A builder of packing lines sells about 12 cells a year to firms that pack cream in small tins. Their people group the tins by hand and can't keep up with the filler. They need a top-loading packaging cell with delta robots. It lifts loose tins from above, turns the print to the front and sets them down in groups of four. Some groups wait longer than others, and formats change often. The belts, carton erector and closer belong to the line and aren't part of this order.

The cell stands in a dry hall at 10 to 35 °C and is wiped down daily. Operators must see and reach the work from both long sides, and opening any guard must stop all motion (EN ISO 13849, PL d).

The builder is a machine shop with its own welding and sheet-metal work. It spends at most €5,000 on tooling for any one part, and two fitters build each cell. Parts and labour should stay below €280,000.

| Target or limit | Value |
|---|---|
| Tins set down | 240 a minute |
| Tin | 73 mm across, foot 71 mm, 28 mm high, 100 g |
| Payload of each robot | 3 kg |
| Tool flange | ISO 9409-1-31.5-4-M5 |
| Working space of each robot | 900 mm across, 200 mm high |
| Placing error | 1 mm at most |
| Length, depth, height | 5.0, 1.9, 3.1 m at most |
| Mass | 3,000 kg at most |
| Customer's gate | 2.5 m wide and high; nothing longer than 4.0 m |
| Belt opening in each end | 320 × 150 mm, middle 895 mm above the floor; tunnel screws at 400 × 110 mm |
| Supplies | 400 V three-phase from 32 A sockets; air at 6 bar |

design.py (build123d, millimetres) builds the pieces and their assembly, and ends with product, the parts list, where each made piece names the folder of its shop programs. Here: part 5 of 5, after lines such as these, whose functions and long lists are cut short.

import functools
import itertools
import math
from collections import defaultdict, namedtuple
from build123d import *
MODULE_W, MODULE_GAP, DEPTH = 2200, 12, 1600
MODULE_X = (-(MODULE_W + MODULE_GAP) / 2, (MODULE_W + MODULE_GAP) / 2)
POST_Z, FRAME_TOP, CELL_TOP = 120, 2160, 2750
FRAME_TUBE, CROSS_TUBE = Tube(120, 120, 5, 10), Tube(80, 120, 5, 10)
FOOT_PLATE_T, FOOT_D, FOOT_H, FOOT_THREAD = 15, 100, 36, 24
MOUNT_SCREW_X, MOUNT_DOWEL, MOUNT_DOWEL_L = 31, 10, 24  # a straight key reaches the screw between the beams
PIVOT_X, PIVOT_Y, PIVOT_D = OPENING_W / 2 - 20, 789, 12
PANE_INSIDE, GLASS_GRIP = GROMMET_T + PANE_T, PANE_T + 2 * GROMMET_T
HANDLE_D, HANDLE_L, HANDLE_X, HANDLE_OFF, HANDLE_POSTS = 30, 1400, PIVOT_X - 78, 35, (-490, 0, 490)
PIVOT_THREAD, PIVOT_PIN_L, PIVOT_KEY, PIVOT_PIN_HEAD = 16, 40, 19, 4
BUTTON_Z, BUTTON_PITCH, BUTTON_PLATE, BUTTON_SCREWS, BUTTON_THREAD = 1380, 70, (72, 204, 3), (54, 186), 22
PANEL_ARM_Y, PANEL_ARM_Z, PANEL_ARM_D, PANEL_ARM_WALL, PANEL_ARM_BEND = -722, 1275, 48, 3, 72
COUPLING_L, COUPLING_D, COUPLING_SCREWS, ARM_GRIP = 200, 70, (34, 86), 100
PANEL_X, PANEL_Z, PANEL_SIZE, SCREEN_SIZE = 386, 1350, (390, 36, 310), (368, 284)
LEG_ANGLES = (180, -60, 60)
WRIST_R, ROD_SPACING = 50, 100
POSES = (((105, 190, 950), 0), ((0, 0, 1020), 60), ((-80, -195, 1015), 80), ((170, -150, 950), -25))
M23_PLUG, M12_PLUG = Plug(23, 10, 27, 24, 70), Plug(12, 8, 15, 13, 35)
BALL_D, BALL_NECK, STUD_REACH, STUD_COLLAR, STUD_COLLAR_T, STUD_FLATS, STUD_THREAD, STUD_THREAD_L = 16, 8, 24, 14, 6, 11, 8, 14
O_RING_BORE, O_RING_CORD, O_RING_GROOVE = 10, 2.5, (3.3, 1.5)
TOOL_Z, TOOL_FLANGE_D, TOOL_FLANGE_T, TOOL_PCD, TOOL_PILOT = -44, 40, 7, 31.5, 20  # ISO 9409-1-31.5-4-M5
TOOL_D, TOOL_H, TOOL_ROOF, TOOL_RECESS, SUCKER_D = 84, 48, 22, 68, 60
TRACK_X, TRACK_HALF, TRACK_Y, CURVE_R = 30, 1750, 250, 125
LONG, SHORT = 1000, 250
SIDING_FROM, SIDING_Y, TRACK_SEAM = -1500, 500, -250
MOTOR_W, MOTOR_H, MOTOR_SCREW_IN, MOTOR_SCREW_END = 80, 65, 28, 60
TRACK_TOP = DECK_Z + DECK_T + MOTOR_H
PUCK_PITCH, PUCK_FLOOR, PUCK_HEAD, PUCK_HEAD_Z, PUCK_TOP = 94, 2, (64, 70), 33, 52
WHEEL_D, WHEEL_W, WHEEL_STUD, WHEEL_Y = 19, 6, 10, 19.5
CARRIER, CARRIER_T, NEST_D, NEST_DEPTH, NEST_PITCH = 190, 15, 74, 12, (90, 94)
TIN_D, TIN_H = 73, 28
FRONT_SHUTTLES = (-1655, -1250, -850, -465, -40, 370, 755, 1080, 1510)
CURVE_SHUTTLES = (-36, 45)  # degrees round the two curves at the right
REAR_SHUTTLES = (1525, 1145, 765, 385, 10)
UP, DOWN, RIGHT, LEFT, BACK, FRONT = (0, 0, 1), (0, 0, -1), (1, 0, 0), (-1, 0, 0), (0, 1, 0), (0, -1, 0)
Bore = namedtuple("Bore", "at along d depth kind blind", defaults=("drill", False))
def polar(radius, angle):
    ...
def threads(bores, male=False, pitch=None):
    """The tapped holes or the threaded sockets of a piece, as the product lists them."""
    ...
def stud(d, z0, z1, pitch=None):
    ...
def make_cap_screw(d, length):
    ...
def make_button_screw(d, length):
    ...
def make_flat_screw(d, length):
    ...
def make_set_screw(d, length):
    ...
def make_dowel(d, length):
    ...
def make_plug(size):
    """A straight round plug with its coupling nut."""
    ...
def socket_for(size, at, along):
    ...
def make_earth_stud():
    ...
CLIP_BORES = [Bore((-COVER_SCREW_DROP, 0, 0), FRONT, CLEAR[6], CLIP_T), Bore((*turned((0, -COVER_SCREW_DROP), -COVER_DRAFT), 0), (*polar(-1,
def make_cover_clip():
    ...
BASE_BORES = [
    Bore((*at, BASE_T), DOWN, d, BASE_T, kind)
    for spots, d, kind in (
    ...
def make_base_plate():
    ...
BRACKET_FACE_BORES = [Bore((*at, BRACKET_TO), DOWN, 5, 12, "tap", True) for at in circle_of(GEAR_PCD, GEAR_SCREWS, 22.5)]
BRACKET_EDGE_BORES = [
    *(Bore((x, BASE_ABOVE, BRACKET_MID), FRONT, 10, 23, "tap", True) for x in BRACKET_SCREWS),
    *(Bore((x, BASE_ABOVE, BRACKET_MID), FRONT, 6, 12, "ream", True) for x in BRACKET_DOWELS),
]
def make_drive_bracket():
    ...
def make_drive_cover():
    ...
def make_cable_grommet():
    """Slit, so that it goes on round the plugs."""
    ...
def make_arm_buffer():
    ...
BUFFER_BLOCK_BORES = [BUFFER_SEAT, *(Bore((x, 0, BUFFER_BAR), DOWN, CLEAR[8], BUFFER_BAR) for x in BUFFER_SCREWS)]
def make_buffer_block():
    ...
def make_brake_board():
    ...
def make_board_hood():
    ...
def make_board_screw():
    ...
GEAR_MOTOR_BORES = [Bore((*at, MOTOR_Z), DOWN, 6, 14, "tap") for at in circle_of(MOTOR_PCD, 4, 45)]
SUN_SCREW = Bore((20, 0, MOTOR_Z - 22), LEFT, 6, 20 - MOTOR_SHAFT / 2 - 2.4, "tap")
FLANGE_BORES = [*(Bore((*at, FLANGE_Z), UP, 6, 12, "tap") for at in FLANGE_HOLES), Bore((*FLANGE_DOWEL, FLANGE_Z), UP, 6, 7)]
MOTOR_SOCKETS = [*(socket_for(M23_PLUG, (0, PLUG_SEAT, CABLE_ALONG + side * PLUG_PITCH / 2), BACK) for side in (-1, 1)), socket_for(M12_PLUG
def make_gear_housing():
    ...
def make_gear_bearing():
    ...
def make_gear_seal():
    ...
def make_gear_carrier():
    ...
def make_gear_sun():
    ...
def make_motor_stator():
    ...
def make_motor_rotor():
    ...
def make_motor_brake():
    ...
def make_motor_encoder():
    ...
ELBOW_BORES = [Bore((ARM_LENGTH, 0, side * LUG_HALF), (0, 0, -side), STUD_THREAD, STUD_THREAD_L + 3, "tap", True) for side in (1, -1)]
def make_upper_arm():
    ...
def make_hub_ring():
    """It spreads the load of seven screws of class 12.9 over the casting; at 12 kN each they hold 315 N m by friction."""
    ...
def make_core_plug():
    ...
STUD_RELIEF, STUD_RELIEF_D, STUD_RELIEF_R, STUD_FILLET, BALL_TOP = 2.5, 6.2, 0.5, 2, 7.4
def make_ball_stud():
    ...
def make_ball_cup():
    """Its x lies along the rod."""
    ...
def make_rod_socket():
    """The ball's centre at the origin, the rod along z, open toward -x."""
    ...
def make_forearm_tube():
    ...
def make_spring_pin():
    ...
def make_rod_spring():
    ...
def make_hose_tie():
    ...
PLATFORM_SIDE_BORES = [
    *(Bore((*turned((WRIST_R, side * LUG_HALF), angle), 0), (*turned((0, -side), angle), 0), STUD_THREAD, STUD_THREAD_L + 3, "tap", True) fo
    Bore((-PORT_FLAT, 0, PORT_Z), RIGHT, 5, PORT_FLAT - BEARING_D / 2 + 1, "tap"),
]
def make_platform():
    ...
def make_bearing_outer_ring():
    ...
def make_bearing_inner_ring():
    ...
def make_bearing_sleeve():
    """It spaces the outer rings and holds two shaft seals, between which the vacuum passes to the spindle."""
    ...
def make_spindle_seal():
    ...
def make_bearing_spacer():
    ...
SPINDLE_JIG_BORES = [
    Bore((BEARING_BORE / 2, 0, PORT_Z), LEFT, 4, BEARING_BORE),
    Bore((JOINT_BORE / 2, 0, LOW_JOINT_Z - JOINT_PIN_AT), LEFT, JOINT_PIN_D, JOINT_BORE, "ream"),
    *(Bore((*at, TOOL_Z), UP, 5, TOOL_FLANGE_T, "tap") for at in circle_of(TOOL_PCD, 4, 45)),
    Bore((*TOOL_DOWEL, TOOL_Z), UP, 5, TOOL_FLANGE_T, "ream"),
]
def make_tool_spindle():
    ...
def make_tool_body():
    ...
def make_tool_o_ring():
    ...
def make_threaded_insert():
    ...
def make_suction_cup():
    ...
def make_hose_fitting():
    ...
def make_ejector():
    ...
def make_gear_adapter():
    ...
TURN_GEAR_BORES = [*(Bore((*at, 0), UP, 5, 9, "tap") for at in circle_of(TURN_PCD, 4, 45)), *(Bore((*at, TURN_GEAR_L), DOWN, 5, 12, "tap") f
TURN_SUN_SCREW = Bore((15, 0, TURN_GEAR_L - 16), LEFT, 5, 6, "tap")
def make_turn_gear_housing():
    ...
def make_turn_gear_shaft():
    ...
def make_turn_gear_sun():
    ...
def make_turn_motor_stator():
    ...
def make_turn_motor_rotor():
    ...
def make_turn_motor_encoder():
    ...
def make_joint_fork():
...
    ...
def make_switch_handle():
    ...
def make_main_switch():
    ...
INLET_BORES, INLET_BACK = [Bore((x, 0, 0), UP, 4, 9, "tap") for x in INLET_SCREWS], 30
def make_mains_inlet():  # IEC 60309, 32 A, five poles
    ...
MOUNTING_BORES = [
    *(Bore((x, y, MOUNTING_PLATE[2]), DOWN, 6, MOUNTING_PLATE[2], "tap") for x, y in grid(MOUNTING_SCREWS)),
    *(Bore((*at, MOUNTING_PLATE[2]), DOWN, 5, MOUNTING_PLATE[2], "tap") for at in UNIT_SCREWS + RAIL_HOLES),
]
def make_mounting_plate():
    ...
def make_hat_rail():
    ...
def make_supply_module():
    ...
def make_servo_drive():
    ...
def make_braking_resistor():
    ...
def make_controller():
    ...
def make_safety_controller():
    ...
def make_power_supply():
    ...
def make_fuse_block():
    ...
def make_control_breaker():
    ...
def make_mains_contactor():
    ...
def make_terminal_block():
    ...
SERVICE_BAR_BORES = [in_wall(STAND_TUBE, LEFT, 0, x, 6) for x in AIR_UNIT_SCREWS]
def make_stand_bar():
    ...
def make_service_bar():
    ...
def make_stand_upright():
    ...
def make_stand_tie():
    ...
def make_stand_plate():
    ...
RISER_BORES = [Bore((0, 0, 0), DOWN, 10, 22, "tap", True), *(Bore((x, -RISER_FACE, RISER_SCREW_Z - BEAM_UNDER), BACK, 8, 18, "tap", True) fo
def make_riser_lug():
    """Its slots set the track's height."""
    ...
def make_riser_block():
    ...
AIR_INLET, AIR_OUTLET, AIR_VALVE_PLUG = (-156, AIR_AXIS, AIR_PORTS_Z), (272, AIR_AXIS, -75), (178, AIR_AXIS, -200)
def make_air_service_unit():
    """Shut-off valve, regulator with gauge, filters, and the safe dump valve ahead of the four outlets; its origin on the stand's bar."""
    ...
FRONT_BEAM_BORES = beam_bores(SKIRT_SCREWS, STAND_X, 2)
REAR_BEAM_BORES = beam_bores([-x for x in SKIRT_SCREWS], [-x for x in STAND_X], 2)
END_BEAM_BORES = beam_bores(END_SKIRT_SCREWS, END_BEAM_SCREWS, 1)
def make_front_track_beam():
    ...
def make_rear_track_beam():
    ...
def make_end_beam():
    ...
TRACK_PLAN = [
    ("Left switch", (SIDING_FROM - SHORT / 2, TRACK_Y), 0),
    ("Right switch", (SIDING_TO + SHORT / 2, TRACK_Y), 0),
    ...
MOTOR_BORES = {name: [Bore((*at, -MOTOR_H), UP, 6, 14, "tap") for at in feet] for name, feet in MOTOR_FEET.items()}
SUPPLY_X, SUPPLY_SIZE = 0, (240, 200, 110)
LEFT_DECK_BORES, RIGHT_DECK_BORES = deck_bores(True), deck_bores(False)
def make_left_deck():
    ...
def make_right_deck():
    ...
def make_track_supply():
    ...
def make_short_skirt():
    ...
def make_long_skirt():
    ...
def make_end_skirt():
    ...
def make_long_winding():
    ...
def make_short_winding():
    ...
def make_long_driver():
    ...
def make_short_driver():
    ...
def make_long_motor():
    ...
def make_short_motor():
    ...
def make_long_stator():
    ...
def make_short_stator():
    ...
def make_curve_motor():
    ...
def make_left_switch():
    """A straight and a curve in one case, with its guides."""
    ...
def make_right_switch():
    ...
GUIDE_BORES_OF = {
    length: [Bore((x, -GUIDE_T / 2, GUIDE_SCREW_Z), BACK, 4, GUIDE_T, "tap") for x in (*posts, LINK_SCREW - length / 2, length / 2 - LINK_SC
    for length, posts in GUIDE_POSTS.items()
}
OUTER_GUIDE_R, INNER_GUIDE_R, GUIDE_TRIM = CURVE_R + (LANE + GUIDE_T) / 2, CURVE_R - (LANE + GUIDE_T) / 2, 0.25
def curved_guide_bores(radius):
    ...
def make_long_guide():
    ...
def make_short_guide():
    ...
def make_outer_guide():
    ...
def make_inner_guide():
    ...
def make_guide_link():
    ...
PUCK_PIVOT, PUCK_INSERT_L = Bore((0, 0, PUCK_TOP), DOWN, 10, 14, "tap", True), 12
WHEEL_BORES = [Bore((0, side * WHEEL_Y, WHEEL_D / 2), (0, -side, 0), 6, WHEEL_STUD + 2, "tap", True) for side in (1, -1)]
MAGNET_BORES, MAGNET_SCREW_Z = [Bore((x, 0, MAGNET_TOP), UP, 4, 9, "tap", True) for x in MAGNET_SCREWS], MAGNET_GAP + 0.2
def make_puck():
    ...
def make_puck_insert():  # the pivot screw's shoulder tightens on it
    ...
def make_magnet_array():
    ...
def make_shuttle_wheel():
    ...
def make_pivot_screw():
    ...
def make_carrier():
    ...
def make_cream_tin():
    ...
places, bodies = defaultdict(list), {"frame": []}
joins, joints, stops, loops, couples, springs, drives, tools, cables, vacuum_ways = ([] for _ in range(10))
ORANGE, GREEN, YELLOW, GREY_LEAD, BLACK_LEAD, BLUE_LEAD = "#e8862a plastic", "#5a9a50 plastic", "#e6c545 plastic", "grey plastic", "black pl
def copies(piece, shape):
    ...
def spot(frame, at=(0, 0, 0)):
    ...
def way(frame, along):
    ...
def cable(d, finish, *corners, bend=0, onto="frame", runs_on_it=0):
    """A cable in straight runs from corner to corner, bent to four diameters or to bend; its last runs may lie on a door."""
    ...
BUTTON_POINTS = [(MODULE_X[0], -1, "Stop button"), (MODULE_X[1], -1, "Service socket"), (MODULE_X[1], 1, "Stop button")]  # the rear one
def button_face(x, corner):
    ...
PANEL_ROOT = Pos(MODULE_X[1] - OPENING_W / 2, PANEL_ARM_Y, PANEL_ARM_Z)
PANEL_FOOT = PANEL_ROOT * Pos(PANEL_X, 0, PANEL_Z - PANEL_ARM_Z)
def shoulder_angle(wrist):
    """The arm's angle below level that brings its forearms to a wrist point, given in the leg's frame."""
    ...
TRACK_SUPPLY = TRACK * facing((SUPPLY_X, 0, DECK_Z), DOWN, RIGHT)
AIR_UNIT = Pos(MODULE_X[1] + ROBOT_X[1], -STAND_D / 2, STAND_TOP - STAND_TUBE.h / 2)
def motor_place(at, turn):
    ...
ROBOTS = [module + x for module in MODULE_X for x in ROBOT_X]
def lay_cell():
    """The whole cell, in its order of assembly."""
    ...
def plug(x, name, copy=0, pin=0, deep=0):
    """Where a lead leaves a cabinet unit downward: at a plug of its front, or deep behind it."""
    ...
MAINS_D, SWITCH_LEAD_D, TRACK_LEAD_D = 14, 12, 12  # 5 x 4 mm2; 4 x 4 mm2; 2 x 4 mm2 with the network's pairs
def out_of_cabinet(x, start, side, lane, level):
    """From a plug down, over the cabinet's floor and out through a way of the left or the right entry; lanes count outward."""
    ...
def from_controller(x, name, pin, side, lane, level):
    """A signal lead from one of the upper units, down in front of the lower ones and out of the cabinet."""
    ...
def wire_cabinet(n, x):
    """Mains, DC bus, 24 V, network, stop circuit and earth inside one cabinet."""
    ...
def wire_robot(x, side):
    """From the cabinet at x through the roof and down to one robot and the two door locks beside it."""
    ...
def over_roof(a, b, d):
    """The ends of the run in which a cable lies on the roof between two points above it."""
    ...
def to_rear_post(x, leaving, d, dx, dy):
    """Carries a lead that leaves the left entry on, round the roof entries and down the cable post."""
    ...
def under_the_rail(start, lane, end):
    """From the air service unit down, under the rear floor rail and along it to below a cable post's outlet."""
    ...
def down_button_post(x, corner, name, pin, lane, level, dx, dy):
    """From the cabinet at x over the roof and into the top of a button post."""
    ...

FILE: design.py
def wire_operating_points():
    for x, corner, upper in BUTTON_POINTS:
        face = button_face(x, corner)
        for side, unit in ((1, "Safety controller" if upper == "Stop button" else "Controller"), (-1, "Safety controller")):
            back, behind = (Vector(spot(face, (0, side * BUTTON_PITCH / 2, BUTTON_PLATE[2] - 45 - depth))) for depth in (0, 35 - 10 * side))
            cable(5, GREY_LEAD, *down_button_post(x, corner, unit, corner * (1.6 + side * 0.2), 3 + (side > 0), -1, 8 * side, -8), behind + (0, 0, 200), behind, back)
    inside = Vector(spot(PANEL_ROOT, (-FRAME_TUBE.w / 2, 0, 0)))
    on_arm = [inside + (0, 0, 300), inside, spot(PANEL_ROOT, (PANEL_X, 0, 0)), spot(PANEL_FOOT, (0, 0, ARM_GRIP + 30))]
    cable(8, GREEN, *down_button_post(MODULE_X[1], -1, "Controller", -2, 3, 0, 0, 8), *on_arm, bend=PANEL_ARM_BEND / 2)

    # Between the cabinets: the network, and the two-channel lead that makes one stop circuit of both safety controllers
    for d, finish, unit, pin, lane in ((6, GREEN, "Controller", -3, 1), (8, GREY_LEAD, "Safety controller", 2.6, 2)):
        left, right = (from_controller(x, unit, pin, side, lane, 0) for x, side in zip(MODULE_X, (1, -1)))
        cable(d, finish, *left, *over_roof(left[-1], right[-1], d), *right[::-1])


def wire_air_unit():
    """The two channels of the dump valve, from the right module's safety controller; and the air from the works' main."""
    x, valve, inlet = MODULE_X[1], Vector(spot(AIR_UNIT, AIR_VALVE_PLUG)), Vector(spot(AIR_UNIT, AIR_INLET))
    lead = to_rear_post(x, from_controller(x, "Safety controller", 2.2, -1, 2, -1), 5, -12, 7)
    cable(5, GREY_LEAD, *lead, *under_the_rail(valve, 4, lead[-1])[::-1])
    cable(12, YELLOW, inlet, inlet - (60, 0, 0), (inlet.X - 60, inlet.Y, 7), (inlet.X - 60, DEPTH / 2, 7))


def track_branch(at):
    """Which of the supply's six fused outputs feeds the module there."""
    return at[1] > 0, (at[0] > TRACK_SEAM) + (at[0] > TRACK_SEAM + LONG)


def wire_track():
    """400 V and network down the right module's rear post; 28 V and network in six branches, each on from module to module."""
    x, sockets = MODULE_X[1], []
    feeds = (
        (12, BLACK_LEAD, out_of_cabinet(x, plug(x, "Mains contactor", deep=50), -1, 2, 1), (0, 10), 80),
        (6, GREEN, from_controller(x, "Controller", 3, -1, -3, 0), (11, -4), -80),
    )
    for d, finish, leaving, place, y in feeds:
        lead, inlet = to_rear_post(x, leaving, d, *place), Vector(spot(TRACK_SUPPLY, (SUPPLY_SIZE[0] / 2, y, 85)))
        cable(d, finish, *lead, (lead[-1].X, inlet.Y, lead[-1].Z), (lead[-1].X, inlet.Y, inlet.Z), inlet)
    for kind, at, turn in TRACK_PLAN:
        place, half = motor_place(at, turn), LONG / 2 if kind == "Long motor" else SHORT / 2
        if kind == "Curve motor":
            ends = [((*polar(CURVE_R - MOTOR_W / 2, angle), -MOTOR_H / 2), (*polar(-1, angle), 0)) for angle in (-60, -30)]
        else:
            inward = -1 if "switch" in kind else 1
            ends = [((end * (half - 70), inward * MOTOR_W / 2, -MOTOR_H / 2), (0, inward, 0)) for end in (-1, 1)]
        sockets += [(at, Vector(spot(place, end)), Vector(way(place, along))) for end, along in ends]
        if kind == "Long motor" and abs(at[1]) == TRACK_Y:
            side, toward = math.copysign(1, at[1]), math.copysign(1, at[0] - SUPPLY_X)
            start = Vector(spot(TRACK_SUPPLY, (toward * SUPPLY_SIZE[0] / 2, -side * (15 + 20 * (at[0] < LONG)), 60)))
            end = Vector(TRACK_X + at[0] + 130, side * (TRACK_Y - MOTOR_W / 2), TRACK_TOP - MOTOR_H / 2)
            cable(TRACK_LEAD_D, BLACK_LEAD, start, (end.X, start.Y, start.Z), (end.X, start.Y, end.Z), end)
    for (one, a, out_a), (other, b, out_b) in itertools.combinations(sockets, 2):
        if one != other and (a - b).length < 150 and (a.Y > TRACK_Y) == (b.Y > TRACK_Y) and track_branch(one) == track_branch(other):
            cable(TRACK_LEAD_D, BLACK_LEAD, a, a + out_a * 48, b + out_b * 48, b)
    siding = TRACK_X + SIDING_FROM + LONG / 2
    cable(TRACK_LEAD_D, BLACK_LEAD, (siding, TRACK_Y + MOTOR_W / 2, TRACK_TOP - MOTOR_H / 2), (siding, SIDING_Y - MOTOR_W / 2, TRACK_TOP - MOTOR_H / 2))


def wire_cell():
    for n, x in enumerate(MODULE_X, 1):
        wire_cabinet(n, x)
        for side in (-1, 1):
            wire_robot(x, side)
    wire_operating_points()
    wire_air_unit()
    wire_track()



PICK_Z, TRAVEL_Z = TRACK_TOP + PUCK_TOP + CARRIER_T - NEST_DEPTH + TIN_H + TOOL_H - TOOL_Z + 4, 1060
PICK_FROM, PLACE_IN = (0, 3, 5, 8), (4, 2, 1, 0)
FRONT_STEP, REAR_RUN = 50, (100, 615, 1355, 1685, 1685)


def shoulders_at(n, target):
    """The three shoulder joints of robot n that bring its platform to a target."""
    wrists = [[Vector(at).rotate(Axis.Z, -azimuth) + Vector(WRIST_R, 0, 0) for at in (target, POSES[n - 1][0])] for azimuth in LEG_ANGLES]
    return {f"shoulder {n}.{k}": round(shoulder_angle(there) - shoulder_angle(drawn), 1) for k, (there, drawn) in enumerate(wrists, 1)}


def work_cycles():
    show, first_rear = [], len(FRONT_SHUTTLES) + len(CURVE_SHUTTLES) + 1
    for cycle, nest in ((1, NEST_PITCH[0] / 2), (2, -NEST_PITCH[0] / 2)):
        front = {f"shuttle {n}": cycle * FRONT_STEP for n in range(1, len(FRONT_SHUTTLES) + 1)}
        rear = {f"shuttle {n}": run for n, run in enumerate(REAR_RUN, first_rear)} | {f"shuttle {first_rear - 1}": 10, f"shuttle {first_rear - 2}": 1}
        picks = [(FRONT_SHUTTLES[k] + cycle * FRONT_STEP + nest, NEST_PITCH[1] / 2 - TRACK_Y, 0) for k in PICK_FROM]
        drops = [(REAR_SHUTTLES[k] - REAR_RUN[k] + nest, TRACK_Y - NEST_PITCH[1] / 2, 180) for k in PLACE_IN]
        for goals, shuttles, seconds in ((picks, front | rear, 1.1 if cycle == 1 else 0.6), (drops, {}, 0.6)):
            for z, time, more in ((TRAVEL_Z, seconds, shuttles), (PICK_Z, 0.3, {}), (TRAVEL_Z, 0.3, {})):
                move = dict(more)
                for n, (x, y, turn) in enumerate(goals, 1):
                    move |= shoulders_at(n, (TRACK_X + x - ROBOTS[n - 1], y, z)) | {f"turn {n}": turn}
                show.append({"move": move, "seconds": time})
    return [*show, {"move": dict.fromkeys(rear, 0), "seconds": 1}]


ALU, STEEL = "aluminium 6061-T6", "mild steel S235"
BLACK_ANODISED, CARBON, GREY = "#232427 anodised aluminium", "#2b2c30 plastic", "#c4c6d8 paint"
SHEET, INOX, BLUE = "steel DC01", "stainless steel 304", "#0a68d6 paint"
PANEL_PC = "panel PC 24 V 40 W with 15 inch touch screen"
CABINET_HINGE, CAM_LATCH = "weld-on cabinet hinge 120 degrees", "quarter-turn cam latch M22 with square key and friction ring"
ROTARY_HANDLE = "lockable rotary handle with detents, for a main switch"
TRACK_MOTOR = "linear motor track module 28 V with coils, position sensors and drive"
GEARBOX = "planetary gearbox 35:1 with output flange, size 90, 3 arcmin"
SERVO = "servo motor 400 V 1.1 kW 3.6 N m with 24 V spring brake, multiturn encoder and thermal protector"
TURN_GEARBOX = "planetary gearbox 10:1, size 60"
TURN_SERVO = "servo motor 400 V 400 W 1.27 N m with multiturn encoder and thermal protector"
U_JOINT = "universal joint DIN 808, bore 14, needle bearings"


def made(material, finish, bores=(), **more):
    return {"material": material, "finish": finish, **({"threads": threads(bores)} if threads(bores) else {}), **more}


def bought(name, finish, grams, material="steel", threads=(), **more):
    return {"bought": name, "finish": finish, "material": material, "grams": grams, **({"threads": threads} if threads else {}), **more}


def with_folders(pieces):
    return {name: piece if "bought" in piece else {"folder": name.lower().replace(" ", "_"), **piece} for name, piece in pieces.items()}


if __name__ == "__main__":
    order = lay_cell()
    wire_cell()
    assembly = Compound(children=[
        *copies("Post", make_post()),  # Post
        *copies("Cable post", make_cable_post()),  # Cable post
        *copies("Button post", make_button_post()),  # Button post
        *copies("Switch post", make_switch_post()),  # Switch post
        *copies("Door beam", make_door_beam()),  # Door beam
        *copies("Side beam", make_side_beam()),  # Side beam
        *copies("Cross beam", make_cross_beam()),  # Cross beam
        *copies("Floor rail", make_floor_rail()),  # Floor rail
        *copies("Rail boss", make_rail_boss()),  # Rail boss
        *copies("Corner brace", make_corner_brace()),  # Corner brace
        *copies("Foot plate", make_foot_plate()),  # Foot plate
        *copies("Levelling foot", make_levelling_foot()),  # Levelling foot
        *copies("Hanger", make_hanger()),  # Hanger
        *copies("Hanger pad", make_hanger_pad()),  # Hanger pad
        *copies("Tie spacer", make_tie_spacer()),  # Tie spacer
        *copies("Tie sleeve", make_tie_sleeve()),  # Tie sleeve
        *copies("Post grommet", make_post_grommet()),  # Post grommet
        *copies("Arm grommet", make_arm_grommet()),  # Arm grommet
        *copies("Earth stud", make_earth_stud()),  # Earth stud
        *copies("Tie plate", make_tie_plate()),  # Tie plate
        *copies("Tie bolt", make_tie_bolt()),  # Tie bolt
        *copies("Tie nut", make_tie_nut()),  # Tie nut
        *copies("End pane", make_end_pane()),  # End pane
        *copies("Port cover", make_port_cover()),  # Port cover
        *copies("Glass grommet", make_glass_grommet()),  # Glass grommet
        *copies("Glass gasket", make_glass_gasket()),  # Glass gasket
        *copies("Glass washer", make_glass_washer()),  # Glass washer
        *copies("Door profile", make_door_profile()),  # Door profile
        *copies("Door pane", make_door_pane()),  # Door pane
        *copies("Panel door pane", make_panel_door_pane()),  # Panel door pane
        *copies("Clamp strip", make_clamp_strip()),  # Clamp strip
        *copies("Handle bar", make_handle_bar()),  # Handle bar
        *copies("Handle post", make_handle_post()),  # Handle post
        *copies("Door bush", make_door_bush()),  # Door bush
        *copies("Pivot block", make_pivot_block()),  # Pivot block
        *copies("Pivot pin", make_pivot_pin()),  # Pivot pin
        *copies("Stop arm", make_stop_arm()),  # Stop arm
        *copies("Door stop", make_door_stop()),  # Door stop
        *copies("Door lock", make_door_lock()),  # Door lock
        *copies("Lock plate", make_lock_plate()),  # Lock plate
        *copies("Button plate", make_button_plate()),  # Button plate
        *copies("Switch panel", make_switch_panel()),  # Switch panel
        *copies("Stop button", make_stop_button()),  # Stop button
        *copies("Reset button", make_reset_button()),  # Reset button
        *copies("Service socket", make_service_socket()),  # Service socket
        *copies("Ring nut", make_ring_nut()),  # Ring nut
        *copies("Arm coupling", make_arm_coupling()),  # Arm coupling
        *copies("Panel arm", make_panel_arm()),  # Panel arm
        *copies("Touch panel", make_touch_panel()),  # Touch panel
        *copies("Touch screen", make_touch_screen()),  # Touch screen
        *copies("Roof sheet", make_roof_sheet()),  # Roof sheet
        *copies("Roof entry", make_roof_entry()),  # Roof entry
        *copies("Roof grommet", make_roof_grommet()),  # Roof grommet
        *copies("Left panel", make_left_panel()),  # Left panel
        *copies("Right panel", make_right_panel()),  # Right panel
        *copies("Centre panel", make_centre_panel()),  # Centre panel
        *copies("Rear panel", make_rear_panel()),  # Rear panel
        *copies("Side panel", make_side_panel()),  # Side panel
        *copies("Cabinet shell", make_cabinet_shell()),  # Cabinet shell
        *copies("Cabinet side", make_cabinet_side()),  # Cabinet side
        *copies("Cabinet entry", make_cabinet_entry()),  # Cabinet entry
        *copies("Left cabinet door", make_left_cabinet_door()),  # Left cabinet door
        *copies("Right cabinet door", make_right_cabinet_door()),  # Right cabinet door
        *copies("Door strip", make_door_strip()),  # Door strip
        *copies("Hinge block", make_hinge_block()),  # Hinge block
        *copies("Hinge pin", make_hinge_pin()),  # Hinge pin
        *copies("Latch housing", make_latch_housing()),  # Latch housing
        *copies("Latch insert", make_latch_insert()),  # Latch insert
        *copies("Latch tongue", make_latch_tongue()),  # Latch tongue
        *copies("Filter fan", make_filter_fan()),  # Filter fan
        *copies("Outlet filter", make_outlet_filter()),  # Outlet filter
        *copies("Switch plate", make_switch_plate()),  # Switch plate
        *copies("Switch handle", make_switch_handle()),  # Switch handle
        *copies("Main switch", make_main_switch()),  # Main switch
        *copies("Mains inlet", make_mains_inlet()),  # Mains inlet
        *copies("Mounting plate", make_mounting_plate()),  # Mounting plate
        *copies("Hat rail", make_hat_rail()),  # Hat rail
        *copies("Supply module", make_supply_module()),  # Supply module
        *copies("Servo drive", make_servo_drive()),  # Servo drive
        *copies("Braking resistor", make_braking_resistor()),  # Braking resistor
        *copies("Controller", make_controller()),  # Controller
        *copies("Safety controller", make_safety_controller()),  # Safety controller
        *copies("Power supply", make_power_supply()),  # Power supply
        *copies("Fuse block", make_fuse_block()),  # Fuse block
        *copies("Control breaker", make_control_breaker()),  # Control breaker
        *copies("Mains contactor", make_mains_contactor()),  # Mains contactor
        *copies("Terminal block", make_terminal_block()),  # Terminal block
        *copies("Base plate", make_base_plate()),  # Base plate
        *copies("Drive bracket", make_drive_bracket()),  # Drive bracket
        *copies("Drive cover", make_drive_cover()),  # Drive cover
        *copies("Cover clip", make_cover_clip()),  # Cover clip
        *copies("Cable grommet", make_cable_grommet()),  # Cable grommet
        *copies("M23 plug", make_plug(M23_PLUG)),  # M23 plug
        *copies("M12 plug", make_plug(M12_PLUG)),  # M12 plug
        *copies("Buffer block", make_buffer_block()),  # Buffer block
        *copies("Arm buffer", make_arm_buffer()),  # Arm buffer
        *copies("Brake board", make_brake_board()),  # Brake board
        *copies("Board hood", make_board_hood()),  # Board hood
        *copies("Board screw", make_board_screw()),  # Board screw
        *copies("Gear housing", make_gear_housing()),  # Gear housing
        *copies("Gear bearing", make_gear_bearing()),  # Gear bearing
        *copies("Gear seal", make_gear_seal()),  # Gear seal
        *copies("Gear carrier", make_gear_carrier()),  # Gear carrier
        *copies("Gear sun", make_gear_sun()),  # Gear sun
        *copies("Motor stator", make_motor_stator()),  # Motor stator
        *copies("Motor rotor", make_motor_rotor()),  # Motor rotor
        *copies("Motor brake", make_motor_brake()),  # Motor brake
        *copies("Motor encoder", make_motor_encoder()),  # Motor encoder
        *copies("Upper arm", make_upper_arm()),  # Upper arm
        *copies("Hub ring", make_hub_ring()),  # Hub ring
        *copies("Core plug", make_core_plug()),  # Core plug
        *copies("Ball stud", make_ball_stud()),  # Ball stud
        *copies("Ball cup", make_ball_cup()),  # Ball cup
        *copies("Rod socket", make_rod_socket()),  # Rod socket
        *copies("Forearm tube", make_forearm_tube()),  # Forearm tube
        *copies("Spring pin", make_spring_pin()),  # Spring pin
        *copies("Rod spring", make_rod_spring()),  # Rod spring
        *copies("Hose tie", make_hose_tie()),  # Hose tie
        *copies("Platform", make_platform()),  # Platform
        *copies("Bearing outer ring", make_bearing_outer_ring()),  # Bearing outer ring
        *copies("Bearing inner ring", make_bearing_inner_ring()),  # Bearing inner ring
        *copies("Bearing sleeve", make_bearing_sleeve()),  # Bearing sleeve
        *copies("Spindle seal", make_spindle_seal()),  # Spindle seal
        *copies("Bearing spacer", make_bearing_spacer()),  # Bearing spacer
        *copies("Tool spindle", make_tool_spindle()),  # Tool spindle
        *copies("Tool body", make_tool_body()),  # Tool body
        *copies("Tool O-ring", make_tool_o_ring()),  # Tool O-ring
        *copies("Threaded insert", make_threaded_insert()),  # Threaded insert
        *copies("Suction cup", make_suction_cup()),  # Suction cup
        *copies("Hose fitting", make_hose_fitting()),  # Hose fitting
        *copies("Ejector", make_ejector()),  # Ejector
        *copies("Gear adapter", make_gear_adapter()),  # Gear adapter
        *copies("Turn gear housing", make_turn_gear_housing()),  # Turn gear housing
        *copies("Turn gear shaft", make_turn_gear_shaft()),  # Turn gear shaft
        *copies("Turn gear sun", make_turn_gear_sun()),  # Turn gear sun
        *copies("Turn motor stator", make_turn_motor_stator()),  # Turn motor stator
        *copies("Turn motor rotor", make_turn_motor_rotor()),  # Turn motor rotor
        *copies("Turn motor encoder", make_turn_motor_encoder()),  # Turn motor encoder
        *copies("Joint fork", make_joint_fork()),  # Joint fork
        *copies("Joint cross", make_joint_cross()),  # Joint cross
        *copies("Telescope head", make_telescope_head()),  # Telescope head
        *copies("Telescope guide", make_telescope_guide()),  # Telescope guide
        *copies("Telescope slider", make_telescope_slider()),  # Telescope slider
        *copies("Telescope tube", make_telescope_tube()),  # Telescope tube
        *copies("Slide bush", make_slide_bush()),  # Slide bush
        *copies("Slide buffer", make_slide_buffer()),  # Slide buffer
        *copies("Stand bar", make_stand_bar()),  # Stand bar
        *copies("Service bar", make_service_bar()),  # Service bar
        *copies("Stand upright", make_stand_upright()),  # Stand upright
        *copies("Stand tie", make_stand_tie()),  # Stand tie
        *copies("Stand plate", make_stand_plate()),  # Stand plate
        *copies("Riser lug", make_riser_lug()),  # Riser lug
        *copies("Riser block", make_riser_block()),  # Riser block
        *copies("Air service unit", make_air_service_unit()),  # Air service unit
        *copies("Front track beam", make_front_track_beam()),  # Front track beam
        *copies("Rear track beam", make_rear_track_beam()),  # Rear track beam
        *copies("End beam", make_end_beam()),  # End beam
        *copies("Left deck", make_left_deck()),  # Left deck
        *copies("Right deck", make_right_deck()),  # Right deck
        *copies("Track supply", make_track_supply()),  # Track supply
        *copies("Short skirt", make_short_skirt()),  # Short skirt
        *copies("Long skirt", make_long_skirt()),  # Long skirt
        *copies("End skirt", make_end_skirt()),  # End skirt
        *copies("Long motor", make_long_motor()),  # Long motor
        *copies("Long stator", make_long_stator()),  # Long stator
        *copies("Long winding", make_long_winding()),  # Long winding
        *copies("Long driver", make_long_driver()),  # Long driver
        *copies("Short motor", make_short_motor()),  # Short motor
        *copies("Short stator", make_short_stator()),  # Short stator
        *copies("Short winding", make_short_winding()),  # Short winding
        *copies("Short driver", make_short_driver()),  # Short driver
        *copies("Curve motor", make_curve_motor()),  # Curve motor
        *copies("Left switch", make_left_switch()),  # Left switch
        *copies("Right switch", make_right_switch()),  # Right switch
        *copies("Long guide", make_long_guide()),  # Long guide
        *copies("Short guide", make_short_guide()),  # Short guide
        *copies("Outer guide", make_outer_guide()),  # Outer guide
        *copies("Inner guide", make_inner_guide()),  # Inner guide
        *copies("Guide link", make_guide_link()),  # Guide link
        *copies("Puck", make_puck()),  # Puck
        *copies("Puck insert", make_puck_insert()),  # Puck insert
        *copies("Magnet array", make_magnet_array()),  # Magnet array
        *copies("Shuttle wheel", make_shuttle_wheel()),  # Shuttle wheel
        *copies("Pivot screw", make_pivot_screw()),  # Pivot screw
        *copies("Carrier", make_carrier()),  # Carrier
        *copies("Cream tin", make_cream_tin()),  # Cream tin
        *copies("Flat screw M4x12", make_flat_screw(4, 12)),  # Flat screw M4x12
        *copies("Button screw M4x8", make_button_screw(4, 8)),  # Button screw M4x8
        *copies("Button screw M5x6", make_button_screw(5, 6)),  # Button screw M5x6
        *copies("Button screw M5x8", make_button_screw(5, 8)),  # Button screw M5x8
        *copies("Button screw M5x10", make_button_screw(5, 10)),  # Button screw M5x10
        *copies("Button screw M6x8", make_button_screw(6, 8)),  # Button screw M6x8
        *copies("Button screw M6x12", make_button_screw(6, 12)),  # Button screw M6x12

        *copies("Button screw M6x20", make_button_screw(6, 20)),  # Button screw M6x20
        *copies("Button screw M6x25", make_button_screw(6, 25)),  # Button screw M6x25
        *copies("Dowel 4x28", make_dowel(4, 28)),  # Dowel 4x28
        *copies("Dowel 5x12", make_dowel(5, 12)),  # Dowel 5x12
        *copies("Dowel 6x16", make_dowel(6, 16)),  # Dowel 6x16
        *copies("Dowel 6x24", make_dowel(6, 24)),  # Dowel 6x24
        *copies("Dowel 10x24", make_dowel(MOUNT_DOWEL, MOUNT_DOWEL_L)),  # Dowel 10x24
        *copies("Screw M4x16", make_cap_screw(4, 16)),  # Screw M4x16
        *copies("Screw M5x8", make_cap_screw(5, 8)),  # Screw M5x8
        *copies("Screw M5x12", make_cap_screw(5, 12)),  # Screw M5x12
        *copies("Screw M5x16", make_cap_screw(5, 16)),  # Screw M5x16
        *copies("Screw M5x20", make_cap_screw(5, 20)),  # Screw M5x20
        *copies("Screw M6x12", make_cap_screw(6, 12)),  # Screw M6x12
        *copies("Screw M6x16", make_cap_screw(6, 16)),  # Screw M6x16
        *copies("Screw M6x20", make_cap_screw(6, 20)),  # Screw M6x20
        *copies("Screw M6x40", make_cap_screw(6, 40)),  # Screw M6x40
        *copies("Screw M6x60", make_cap_screw(6, 60)),  # Screw M6x60
        *copies("Screw M8x20", make_cap_screw(8, 20)),  # Screw M8x20
        *copies("Screw M8x25", make_cap_screw(8, 25)),  # Screw M8x25
        *copies("Screw M8x45", make_cap_screw(8, 45)),  # Screw M8x45
        *copies("Screw M10x16", make_cap_screw(10, 16)),  # Screw M10x16
        *copies("Screw M10x20", make_cap_screw(10, 20)),  # Screw M10x20
        *copies("Screw M10x40", make_cap_screw(10, 40)),  # Screw M10x40
        *copies("Screw M16x35", make_cap_screw(16, 35)),  # Screw M16x35
        *copies("Set screw M5x6", make_set_screw(5, 6)),  # Set screw M5x6
        *copies("Set screw M6x8", make_set_screw(6, 8)),  # Set screw M6x8
        *copies("Set screw M8x10", make_set_screw(8, 10)),  # Set screw M8x10
    ])  # fmt: skip

    product = {
        "name": "Top-loading packaging cell with four delta robots",
        "yearly": 12,
        "pieces": with_folders({
            "Post": made(STEEL, GREY),
            "Cable post": made(STEEL, GREY),
            "Button post": made(STEEL, GREY, BUTTON_POST_BORES),
            "Switch post": made(STEEL, GREY, SWITCH_POST_BORES),
            "Door beam": made(STEEL, GREY, DOOR_BEAM_BORES),
            "Side beam": made(STEEL, GREY, SIDE_BEAM_BORES),
            "Cross beam": made(STEEL, GREY),
            "Floor rail": made(STEEL, GREY),
            "Rail boss": made(STEEL, GREY, RAIL_BOSS_BORES),
            "Corner brace": made(STEEL, GREY),
            "Foot plate": made(STEEL, GREY, FOOT_PLATE_BORES),
            "Levelling foot": bought("levelling foot M24, base 100", "stainless steel", 1100, "stainless steel 304", stud(FOOT_THREAD, FOOT_H + 20, POST_Z + 40)),
            "Hanger": made(STEEL, GREY),
            "Hanger pad": made(STEEL, GREY),
            "Tie spacer": made(ALU, "aluminium"),
            "Tie sleeve": made(STEEL, "zinc steel"),
            "Post grommet": bought("open rubber grommet for a 50 hole", "black rubber", 12, "rubber NBR"),
            "Arm grommet": bought("open rubber grommet for a 24 hole", "black rubber", 5, "rubber NBR"),
            "Earth stud": bought("weld-on earth stud M6 with nut and contact washer", "copper", 8),
            "Tie plate": made(STEEL, GREY),
            "Tie bolt": {"bought": f"ISO4017 M16x{TIE_BOLT_L}"},
            "Tie nut": {"bought": "ISO4032 M16"},
            "End pane": bought("toughened safety glass 8 mm, drilled, with a belt port, for the ends", "clear", 55500, "glass"),
            "Port cover": made("acrylic", "clear", PORT_COVER_BORES),
            "Glass grommet": bought("flanged EPDM glazing grommet for a 14 hole in 8 mm glass, with steel sleeve", "black rubber", 5, "rubber EPDM"),
            "Glass gasket": bought("EPDM glazing washer 14 x 25 x 1.5", "black rubber", 1, "rubber EPDM"),
            "Glass washer": bought("large washer 6.4 x 25 x 1.5", "stainless steel", 5, "stainless steel 304"),
            "Door profile": made("aluminium 6063-T6", BLUE, PROFILE_BORES),
            "Door pane": bought("toughened safety glass 8 mm, drilled, for a door", "clear", 35500, "glass"),
            "Panel door pane": bought("toughened safety glass 8 mm, drilled, with a window, for a door", "clear", 32900, "glass"),
            "Clamp strip": made(ALU, BLUE),
            "Handle bar": made(ALU, "#f2f2f4 paint", HANDLE_BORES),
            "Handle post": made(ALU, BLACK_ANODISED),
            "Door bush": bought("flanged polymer plain bearing 12 x 20 x 24", "black plastic", 8, "acetal (POM)"),
            "Pivot block": made(ALU, BLACK_ANODISED, PIVOT_BLOCK_BORES),
            "Pivot pin": made("stainless steel 303", "stainless steel", threads=stud(PIVOT_THREAD, -PIVOT_RELIEF, PIVOT_THREAD_END)),
            "Stop arm": made(STEEL, GREY),
            "Door stop": bought("door stop 30 x 30, rubber on a steel core, M8", "black rubber", 60, "rubber NR", stud(8, 0, -10)),
            "Door lock": bought("magnetic guard lock 24 V 500 N with two safety channels", "#e9e7e2 plastic", 700, "PA6", threads([LOCK_SOCKET], True, 1)),
            "Lock plate": made("stainless steel 430", "stainless steel"),
            "Button plate": made("aluminium 5052-H32", "#f0f0ee paint"),
            "Switch panel": made("aluminium 5052-H32", "#f0f0ee paint"),
            "Stop button": bought("emergency stop button 22 mm, two break contacts", "#e8402c plastic", 60, "PA6", stud(BUTTON_THREAD, 0, -14, 1.5)),
            "Reset button": bought("lit push button 22 mm 24 V", "#dcdcf0 plastic", 40, "PA6", stud(BUTTON_THREAD, 0, -14, 1.5)),
            "Service socket": bought("USB service socket 22 mm with cap", "black plastic", 30, "PA6", stud(BUTTON_THREAD, 0, -14, 1.5)),
            "Ring nut": bought("ring nut M22 x 1.5", "black plastic", 3, "PA6", threads([Bore((0, 0, 0), UP, BUTTON_THREAD, 6, "tap")])),
            "Arm coupling": bought("support arm wall coupling for 48 mm tube", "#6b6c7a paint", 1300, "aluminium", threads([COUPLING_SET_SCREW])),
            "Panel arm": made("stainless steel 304", "stainless steel"),
            "Touch panel": bought(PANEL_PC, "aluminium", 5200, "aluminium", threads([PANEL_SET_SCREW])),
            "Touch screen": bought(PANEL_PC, "#666b7e plastic", 700, "glass"),
            "Roof sheet": made(SHEET, GREY),
            "Roof entry": bought("snap-in cable entry plate 100, nine ways with membranes, IP54", "black rubber", 80, "rubber EPDM"),
            "Roof grommet": bought("open rubber grommet for a 50 hole in 2 mm sheet", "black rubber", 10, "rubber EPDM"),
            "Left panel": made(SHEET, GREY),
            "Right panel": made(SHEET, GREY),
            "Centre panel": made(SHEET, GREY),
            "Rear panel": made(SHEET, GREY),
            "Side panel": made(SHEET, GREY),
            "Cabinet shell": made(SHEET, GREY),
            "Cabinet side": made(SHEET, GREY),
            "Cabinet entry": bought("snap-in cable entry plate 200 x 56, 23 ways with membranes and strain relief, IP54", "black rubber", 110, "rubber EPDM"),
            "Left cabinet door": made(SHEET, GREY),
            "Right cabinet door": made(SHEET, GREY),
            "Door strip": made(SHEET, GREY),
            "Hinge block": bought(CABINET_HINGE, "blackened steel", 150, threads=threads(HINGE_BORES)),
            "Hinge pin": bought(CABINET_HINGE, "blackened steel", 15),
            "Latch housing": bought(CAM_LATCH, "black plastic", 12, "PA6", stud(BUTTON_THREAD, 0, -14, 1.5)),
            "Latch insert": bought(CAM_LATCH, "black paint", 20, threads=threads([TONGUE_SCREW])),
            "Latch tongue": bought("cam tongue 48 for a square of 8", "zinc steel", 22),
            "Filter fan": bought("filter fan 255 mm, 24 V 20 W", "#f6f6f6 plastic", 1900, "ABS V0"),
            "Outlet filter": bought("outlet filter 255 mm", "#f6f6f6 plastic", 600, "ABS V0"),
            "Switch plate": bought(ROTARY_HANDLE, "black plastic", 40, "PA6", stud(BUTTON_THREAD, 0, -14, 1.5)),
            "Switch handle": bought(ROTARY_HANDLE, "black plastic", 30, "PA6"),
            "Main switch": bought("main switch 400 V 32 A, three poles", "grey plastic", 200, "PA6-GF30 V0", threads([Bore((0, 0, 0), DOWN, BUTTON_THREAD, 15, "tap")])),
            "Mains inlet": bought("appliance inlet IEC 60309 400 V 32 A, three-phase", "red plastic", 280, "PA6", threads(INLET_BORES)),
            "Mounting plate": made("galvanised steel DX51D", "zinc steel", MOUNTING_BORES),
            "Hat rail": bought("top-hat rail EN 60715 TH 35-7.5", "zinc steel", 140),
            "Supply module": bought("active power supply 400 V to 750 V DC, 16 kW, with mains filter", "dark grey plastic", 6500, "PC V0"),
            "Servo drive": bought("three-axis servo drive 750 V DC, 3 x 4 A, 12 A peak, with safe torque off, safe encoder values and brake output", "dark grey plastic", 4000, "PC V0"),
            "Braking resistor": bought("braking resistor 33 ohm 450 W with thermal switch", "aluminium", 2400, "aluminium"),
            "Controller": bought("motion controller 24 V with real-time Ethernet and I/O", "dark grey plastic", 700, "PC V0"),
            "Safety controller": bought("safety controller 24 V, PL d, two channels, with safe 2 A outputs and work space monitoring", "yellow plastic", 600, "PC V0"),
            "Power supply": bought("power supply 400 V to 24 V 20 A", "aluminium", 1000, "aluminium"),
            "Fuse block": bought("electronic fuse block 24 V, eight ways of 2 to 10 A", "grey plastic", 200, "PC V0"),
            "Control breaker": bought("circuit breaker 400 V 6 A, three poles", "grey plastic", 350, "PA6-GF30 V0"),
            "Mains contactor": bought("twin safety contactor 400 V 32 A with 24 V coils, mirror contacts and a 10 A fused tap", "grey plastic", 900, "PA6-GF30 V0"),
            "Terminal block": bought("terminal block with 25 A circuit breaker and earth stud", "grey plastic", 600, "PA6-GF30 V0"),
            "Base plate": made(ALU, BLACK_ANODISED, BASE_BORES),
            "Drive bracket": made(ALU, BLACK_ANODISED, BRACKET_FACE_BORES + BRACKET_EDGE_BORES),
            "Drive cover": made("ABS", "#eeeeea plastic"),
            "Cover clip": made("stainless steel 304", "stainless steel", CLIP_BORES),
            "Cable grommet": bought("slit cable entry grommet 76, three ways", "black rubber", 110, "rubber NBR"),
            "M23 plug": bought("keyed servo plug M23, straight", "nickel", 110, "zinc", threads([socket_for(M23_PLUG, (0, 0, 0), UP)], pitch=1)),
            "M12 plug": bought("keyed plug M12, straight", "black plastic", 12, "PA6", threads([socket_for(M12_PLUG, (0, 0, 0), UP)], pitch=1)),
            "Buffer block": made(ALU, BLACK_ANODISED, BUFFER_BLOCK_BORES),
            "Arm buffer": bought("polyurethane buffer 25 x 15 M8, 90 Shore A", "black rubber", 18, "TPU", stud(8, 0, -10)),
            "Brake board": made("FR4", "green plastic"),
            "Board hood": made("PA12", "#26262a plastic"),
            "Board screw": {"bought": "TAPPING 2.9x9.5"},
            "Gear housing": bought(GEARBOX, "steel", 2100, threads=threads(GEAR_MOTOR_BORES)),
            "Gear bearing": bought(GEARBOX, "steel", 240),
            "Gear seal": bought(GEARBOX, "black rubber", 20, "rubber FKM"),
            "Gear carrier": bought(GEARBOX, "steel", 1300, threads=threads(FLANGE_BORES)),
            "Gear sun": bought(GEARBOX, "steel", 240, threads=threads([SUN_SCREW])),
            "Motor stator": bought(SERVO, "black paint", 3900, threads=threads(MOTOR_SOCKETS, True, 1)),
            "Motor rotor": bought(SERVO, "steel", 1400),
            "Motor brake": bought(SERVO, "dark grey paint", 750),
            "Motor encoder": bought(SERVO, "black paint", 250),
            "Upper arm": made("aluminium A356", "#202124 paint", ELBOW_BORES),
            "Hub ring": made("structural steel S355", "zinc steel"),
            "Core plug": bought("rubber stopper 16", "black rubber", 2, "rubber EPDM"),
            "Ball stud": made("stainless steel 420", "stainless steel", threads=stud(STUD_THREAD, -STUD_REACH - STUD_RELIEF, -STUD_REACH - STUD_THREAD_L)),
            "Ball cup": made("acetal (POM)", "white plastic"),
            "Rod socket": made(ALU, BLACK_ANODISED),
            "Forearm tube": bought("carbon fibre tube 16 x 14", CARBON, 54, "carbon fibre"),
            "Spring pin": made("stainless steel 303", "stainless steel"),
            "Rod spring": made("stainless steel 304", "stainless steel"),
            "Hose tie": bought("cable tie 3.6 x 100", "black plastic", 0.4, "PA6", flexible=True),
            "Platform": made("aluminium 7075-T6", BLACK_ANODISED, PLATFORM_SIDE_BORES),
            "Bearing outer ring": {"bought": "BEARING 6002"},
            "Bearing inner ring": {"bought": "BEARING 6002"},
            "Bearing sleeve": made(ALU, "aluminium"),
            "Spindle seal": bought("rotary shaft seal 15 x 24 x 5 for vacuum, two lips", "black rubber", 2, "rubber FKM"),
            "Bearing spacer": made("stainless steel 303", "stainless steel"),
            "Tool spindle": made("aluminium 7075-T6", BLACK_ANODISED, SPINDLE_JIG_BORES),
            "Tool body": made("PA12", "#26262a plastic"),
            "Tool O-ring": {"bought": f"ORING {O_RING_BORE}x{O_RING_CORD}"},
            "Threaded insert": {"bought": "INSERT M8x10"},
            "Suction cup": bought("bellows suction cup 60 with M8 nipple", "black rubber", 28, "silicone", stud(8, 0, 9)),
            "Hose fitting": bought("push-in fitting M5 with sealing ring, for 6 mm hose", "nickel", 5, "brass", stud(5, 0, -5)),
            "Ejector": bought("vacuum ejector with 24 V suction and blow-off valves and vacuum switch", "#2a2b2e plastic", 140, "PA6"),
            "Gear adapter": made(ALU, BLACK_ANODISED),
            "Turn gear housing": bought(TURN_GEARBOX, "#26356b paint", 620, threads=threads(TURN_GEAR_BORES)),
            "Turn gear shaft": bought(TURN_GEARBOX, "steel", 330),
            "Turn gear sun": bought(TURN_GEARBOX, "steel", 90, threads=threads([TURN_SUN_SCREW])),
            "Turn motor stator": bought(TURN_SERVO, "black paint", 950),
            "Turn motor rotor": bought(TURN_SERVO, "steel", 380),
            "Turn motor encoder": bought(TURN_SERVO, "black paint", 130),
            "Joint fork": bought(U_JOINT, "blackened steel", 70),
            "Joint cross": bought(U_JOINT, "steel", 22),
            "Telescope head": made("aluminium 7075-T6", "aluminium"),
            "Telescope guide": made(ALU, "aluminium"),
            "Telescope slider": made(ALU, "aluminium"),
            "Telescope tube": bought("roll-wrapped carbon fibre tube 14 x 10, half of its plies at 45 degrees, ground", CARBON, 64, "carbon fibre"),
            "Slide bush": bought("polymer plain bearing 14 x 16 x 25", "white plastic", 2, "acetal (POM)"),
            "Slide buffer": bought("rubber buffer ring 14 x 22 x 4", "black rubber", 1, "rubber NBR"),
            "Stand bar": made(STEEL, GREY),
            "Service bar": made(STEEL, GREY, SERVICE_BAR_BORES),
            "Stand upright": made(STEEL, GREY),
            "Stand tie": made(STEEL, GREY),
            "Stand plate": made(STEEL, GREY),
            "Riser lug": made(STEEL, GREY),
            "Riser block": made(ALU, "aluminium", RISER_BORES),
            "Air service unit": bought("air service unit G1/2, 6 bar, with 24 V safe dump valve", "#d5d6da paint", 5600, "aluminium"),
            "Front track beam": made(ALU, "aluminium", FRONT_BEAM_BORES),
            "Rear track beam": made(ALU, "aluminium", REAR_BEAM_BORES),
            "End beam": made(ALU, "aluminium", END_BEAM_BORES),
            "Left deck": made(ALU, "aluminium", LEFT_DECK_BORES),
            "Right deck": made(ALU, "aluminium", RIGHT_DECK_BORES),
            "Track supply": bought("power supply 400 V to 28 V 2.5 kW with six outputs fused at 25 A and track node controller", "aluminium", 5500, "aluminium"),
            "Short skirt": made(INOX, "stainless steel"),
            "Long skirt": made(INOX, "stainless steel"),
            "End skirt": made(INOX, "stainless steel"),
            "Long motor": bought(TRACK_MOTOR, "stainless steel", 6900, "aluminium", threads(MOTOR_BORES["Long motor"])),
            "Long stator": bought(TRACK_MOTOR, "steel", 5600),
            "Long winding": bought(TRACK_MOTOR, "copper", 4200, "copper"),
            "Long driver": bought(TRACK_MOTOR, "green plastic", 200, "FR4"),
            "Short motor": bought(TRACK_MOTOR, "stainless steel", 1800, "aluminium", threads(MOTOR_BORES["Short motor"])),
            "Short stator": bought(TRACK_MOTOR, "steel", 1400),
            "Short winding": bought(TRACK_MOTOR, "copper", 1000, "copper"),
            "Short driver": bought(TRACK_MOTOR, "green plastic", 50, "FR4"),
            "Curve motor": bought(TRACK_MOTOR, "stainless steel", 4200, "aluminium", threads(MOTOR_BORES["Curve motor"])),
            "Left switch": bought(TRACK_MOTOR, "stainless steel", 7500, "aluminium", threads(MOTOR_BORES["Left switch"])),
            "Right switch": bought(TRACK_MOTOR, "stainless steel", 7500, "aluminium", threads(MOTOR_BORES["Right switch"])),
            "Long guide": made(INOX, "stainless steel", GUIDE_BORES_OF[LONG]),
            "Short guide": made(INOX, "stainless steel", GUIDE_BORES_OF[SHORT]),
            "Outer guide": made(INOX, "stainless steel", curved_guide_bores(OUTER_GUIDE_R)),
            "Inner guide": made(INOX, "stainless steel", curved_guide_bores(INNER_GUIDE_R)),
            "Guide link": made(INOX, "stainless steel"),
            "Puck": made("acetal (POM)", "#cdbb9a plastic", [PUCK_PIVOT, *WHEEL_BORES, *MAGNET_BORES]),
            "Puck insert": bought("self-locking threaded insert M6 in M10 x 12", "stainless steel", 4, "stainless steel 304", stud(PUCK_PIVOT.d, 0, -PUCK_INSERT_L) + threads([Bore((0, 0, 0), DOWN, 6, PUCK_INSERT_L, "tap")])),
            "Magnet array": bought("potted NdFeB magnet array 40 x 30 with two countersunk holes, the mover of the linear motor", "nickel", 42),
            "Shuttle wheel": bought("stud-type track roller 19 x 6, M6, polymer tyre on a ball bearing", "black plastic", 11, threads=stud(6, 0, -WHEEL_STUD)),
            "Pivot screw": bought("shoulder screw ISO 7379 8 x 6 M6 with locking patch", "stainless steel", 10, threads=stud(6, 0, -9.5)),
            "Carrier": made(ALU, BLACK_ANODISED),
            "Cream tin": bought("tin of cream 73 x 28", "white plastic", 100, "PP", prop=True),
            "Flat screw M4x12": {"bought": "ISO10642 M4x12"},
            "Button screw M4x8": {"bought": "ISO7380 M4x8"},
            "Button screw M5x6": {"bought": "ISO7380 M5x6"},
            "Button screw M5x8": {"bought": "ISO7380 M5x8"},
            "Button screw M5x10": {"bought": "ISO7380 M5x10"},
            "Button screw M6x8": {"bought": "ISO7380 M6x8"},
            "Button screw M6x12": {"bought": "ISO7380 M6x12"},
            "Button screw M6x20": {"bought": "ISO7380 M6x20"},
            "Button screw M6x25": {"bought": "ISO7380 M6x25"},
            "Dowel 4x28": {"bought": "ISO2338 4x28"},
            "Dowel 5x12": {"bought": "ISO2338 5x12"},
            "Dowel 6x16": {"bought": "ISO2338 6x16"},
            "Dowel 6x24": {"bought": "ISO2338 6x24"},
            "Dowel 10x24": {"bought": "ISO2338 10x24"},
            "Screw M4x16": {"bought": "ISO4762 M4x16"},
            "Screw M5x8": {"bought": "ISO4762 M5x8"},
            "Screw M5x12": {"bought": "ISO4762 M5x12"},
            "Screw M5x16": {"bought": "ISO4762 M5x16"},
            "Screw M5x20": {"bought": "ISO4762 M5x20"},
            "Screw M6x12": {"bought": "ISO4762 M6x12"},
            "Screw M6x16": {"bought": "ISO4762 M6x16"},
            "Screw M6x20": {"bought": "ISO4762 M6x20"},
            "Screw M6x40": {"bought": "ISO4762 M6x40"},
            "Screw M6x60": {"bought": "ISO4762 M6x60"},
            "Screw M8x20": {"bought": "ISO4762 M8x20"},
            "Screw M8x25": {"bought": "ISO4762 M8x25"},
            "Screw M8x45": {"bought": "ISO4762 M8x45"},
            "Screw M10x16": {"bought": "ISO4762 M10x16"},
            "Screw M10x20": {"bought": "ISO4762 M10x20"},
            "Screw M10x40": {"bought": "ISO4762 M10x40"},
            "Screw M16x35": {"bought": "ISO4762 M16x35"},
            "Set screw M5x6": {"bought": "ISO4026 M5x6"},
            "Set screw M6x8": {"bought": "ISO4026 M6x8"},
            "Set screw M8x10": {"bought": "ISO4026 M8x10"},
        }),
        "bodies": bodies,
        "joins": joins,
        "joints": joints,
        "stops": stops,
        "loops": loops,
        "couples": couples,
        "springs": springs,
        "drives": drives,
        "tools": tools,
        # Supply of each module: 400 V 3~ 32 A from the mains inlet, by the 25 A breaker and the main switch in its post; black, 5 x 4 mm2, to and from the switch 4 x 4 mm2.
        #   Ahead of the contactors, from the main switch by the 6 A control breaker: the power supply, 24 V 20 A. It stays on in a stop.
        #     The fuse block gives it to the controller, the safety controller, the supply module, the drives and the fan (0.8 A); blue.
        #   Behind the twin contactors: the supply module, 750 V DC 21 A for the three servo drives and the braking resistor, 4 mm2;
        #     and in the right module, fused at 10 A, the track supply: 28 V 90 A in six branches fused at 25 A, 2 x 4 mm2.
        # Shoulder motors (2.9 A, 6 A peak): drives 1 and 3 (4 A, 12 A peak), orange 4 x 1.5 mm2; their encoders: green.
        # Axis 4 motors (1.1 A) and their encoders: drive 2, one orange hybrid cable each.
        # Brakes (24 V 0.5 A each): the robot's brake board, grey. The safety controller switches its 24 V and reads the coils back;
        #   the drive's brake output, or the board's button in set-up, switches their 0 V. Either one lets the brakes fall.
        # Ejector valves and vacuum switches: the controller, grey; their air and vacuum run in the yellow hoses.
        # Track coils and position sensors: the drive in each module; its black lead carries 28 V and the node controller's network.
        # Stop buttons, reset buttons and door locks: their module's safety controller, in two channels, grey. A two-channel lead joins
        #   both safety controllers, so that any stop, any door or a dead module stops the whole cell: in both modules the contactors
        #   and every drive's safe torque off open, the brakes fall, the track goes dead, and the dump valve (24 V 0.3 A) vents the air.
        # Network, green: from each controller to its safety controller, supply module and drives, and to the other controller;
        #   from the right one to the track supply, the service socket and the touch panel, whose lead also carries its 24 V.
        # Earth, green and yellow, 6 mm2: from the terminal block to a stud on the shell, each cabinet door, each roof sheet and the frame;
        #   motors and track take theirs from the earth core of their power leads.
        "cables": cables,
        "order": order,
        "show": work_cycles(),
        "spec": {
            "grams": 2_700_000,
            "size": [2 * (MODULE_W + PANE_INSIDE) + MODULE_GAP, 2 * (PIVOT_Y + HANDLE_OFF + HANDLE_D), CELL_TOP],
            "volts": 400,
            "flows": vacuum_ways,
            "mates": [["Tool spindle-1", f"PCD {TOOL_PCD}"]],
        },
    }  # fmt: skip
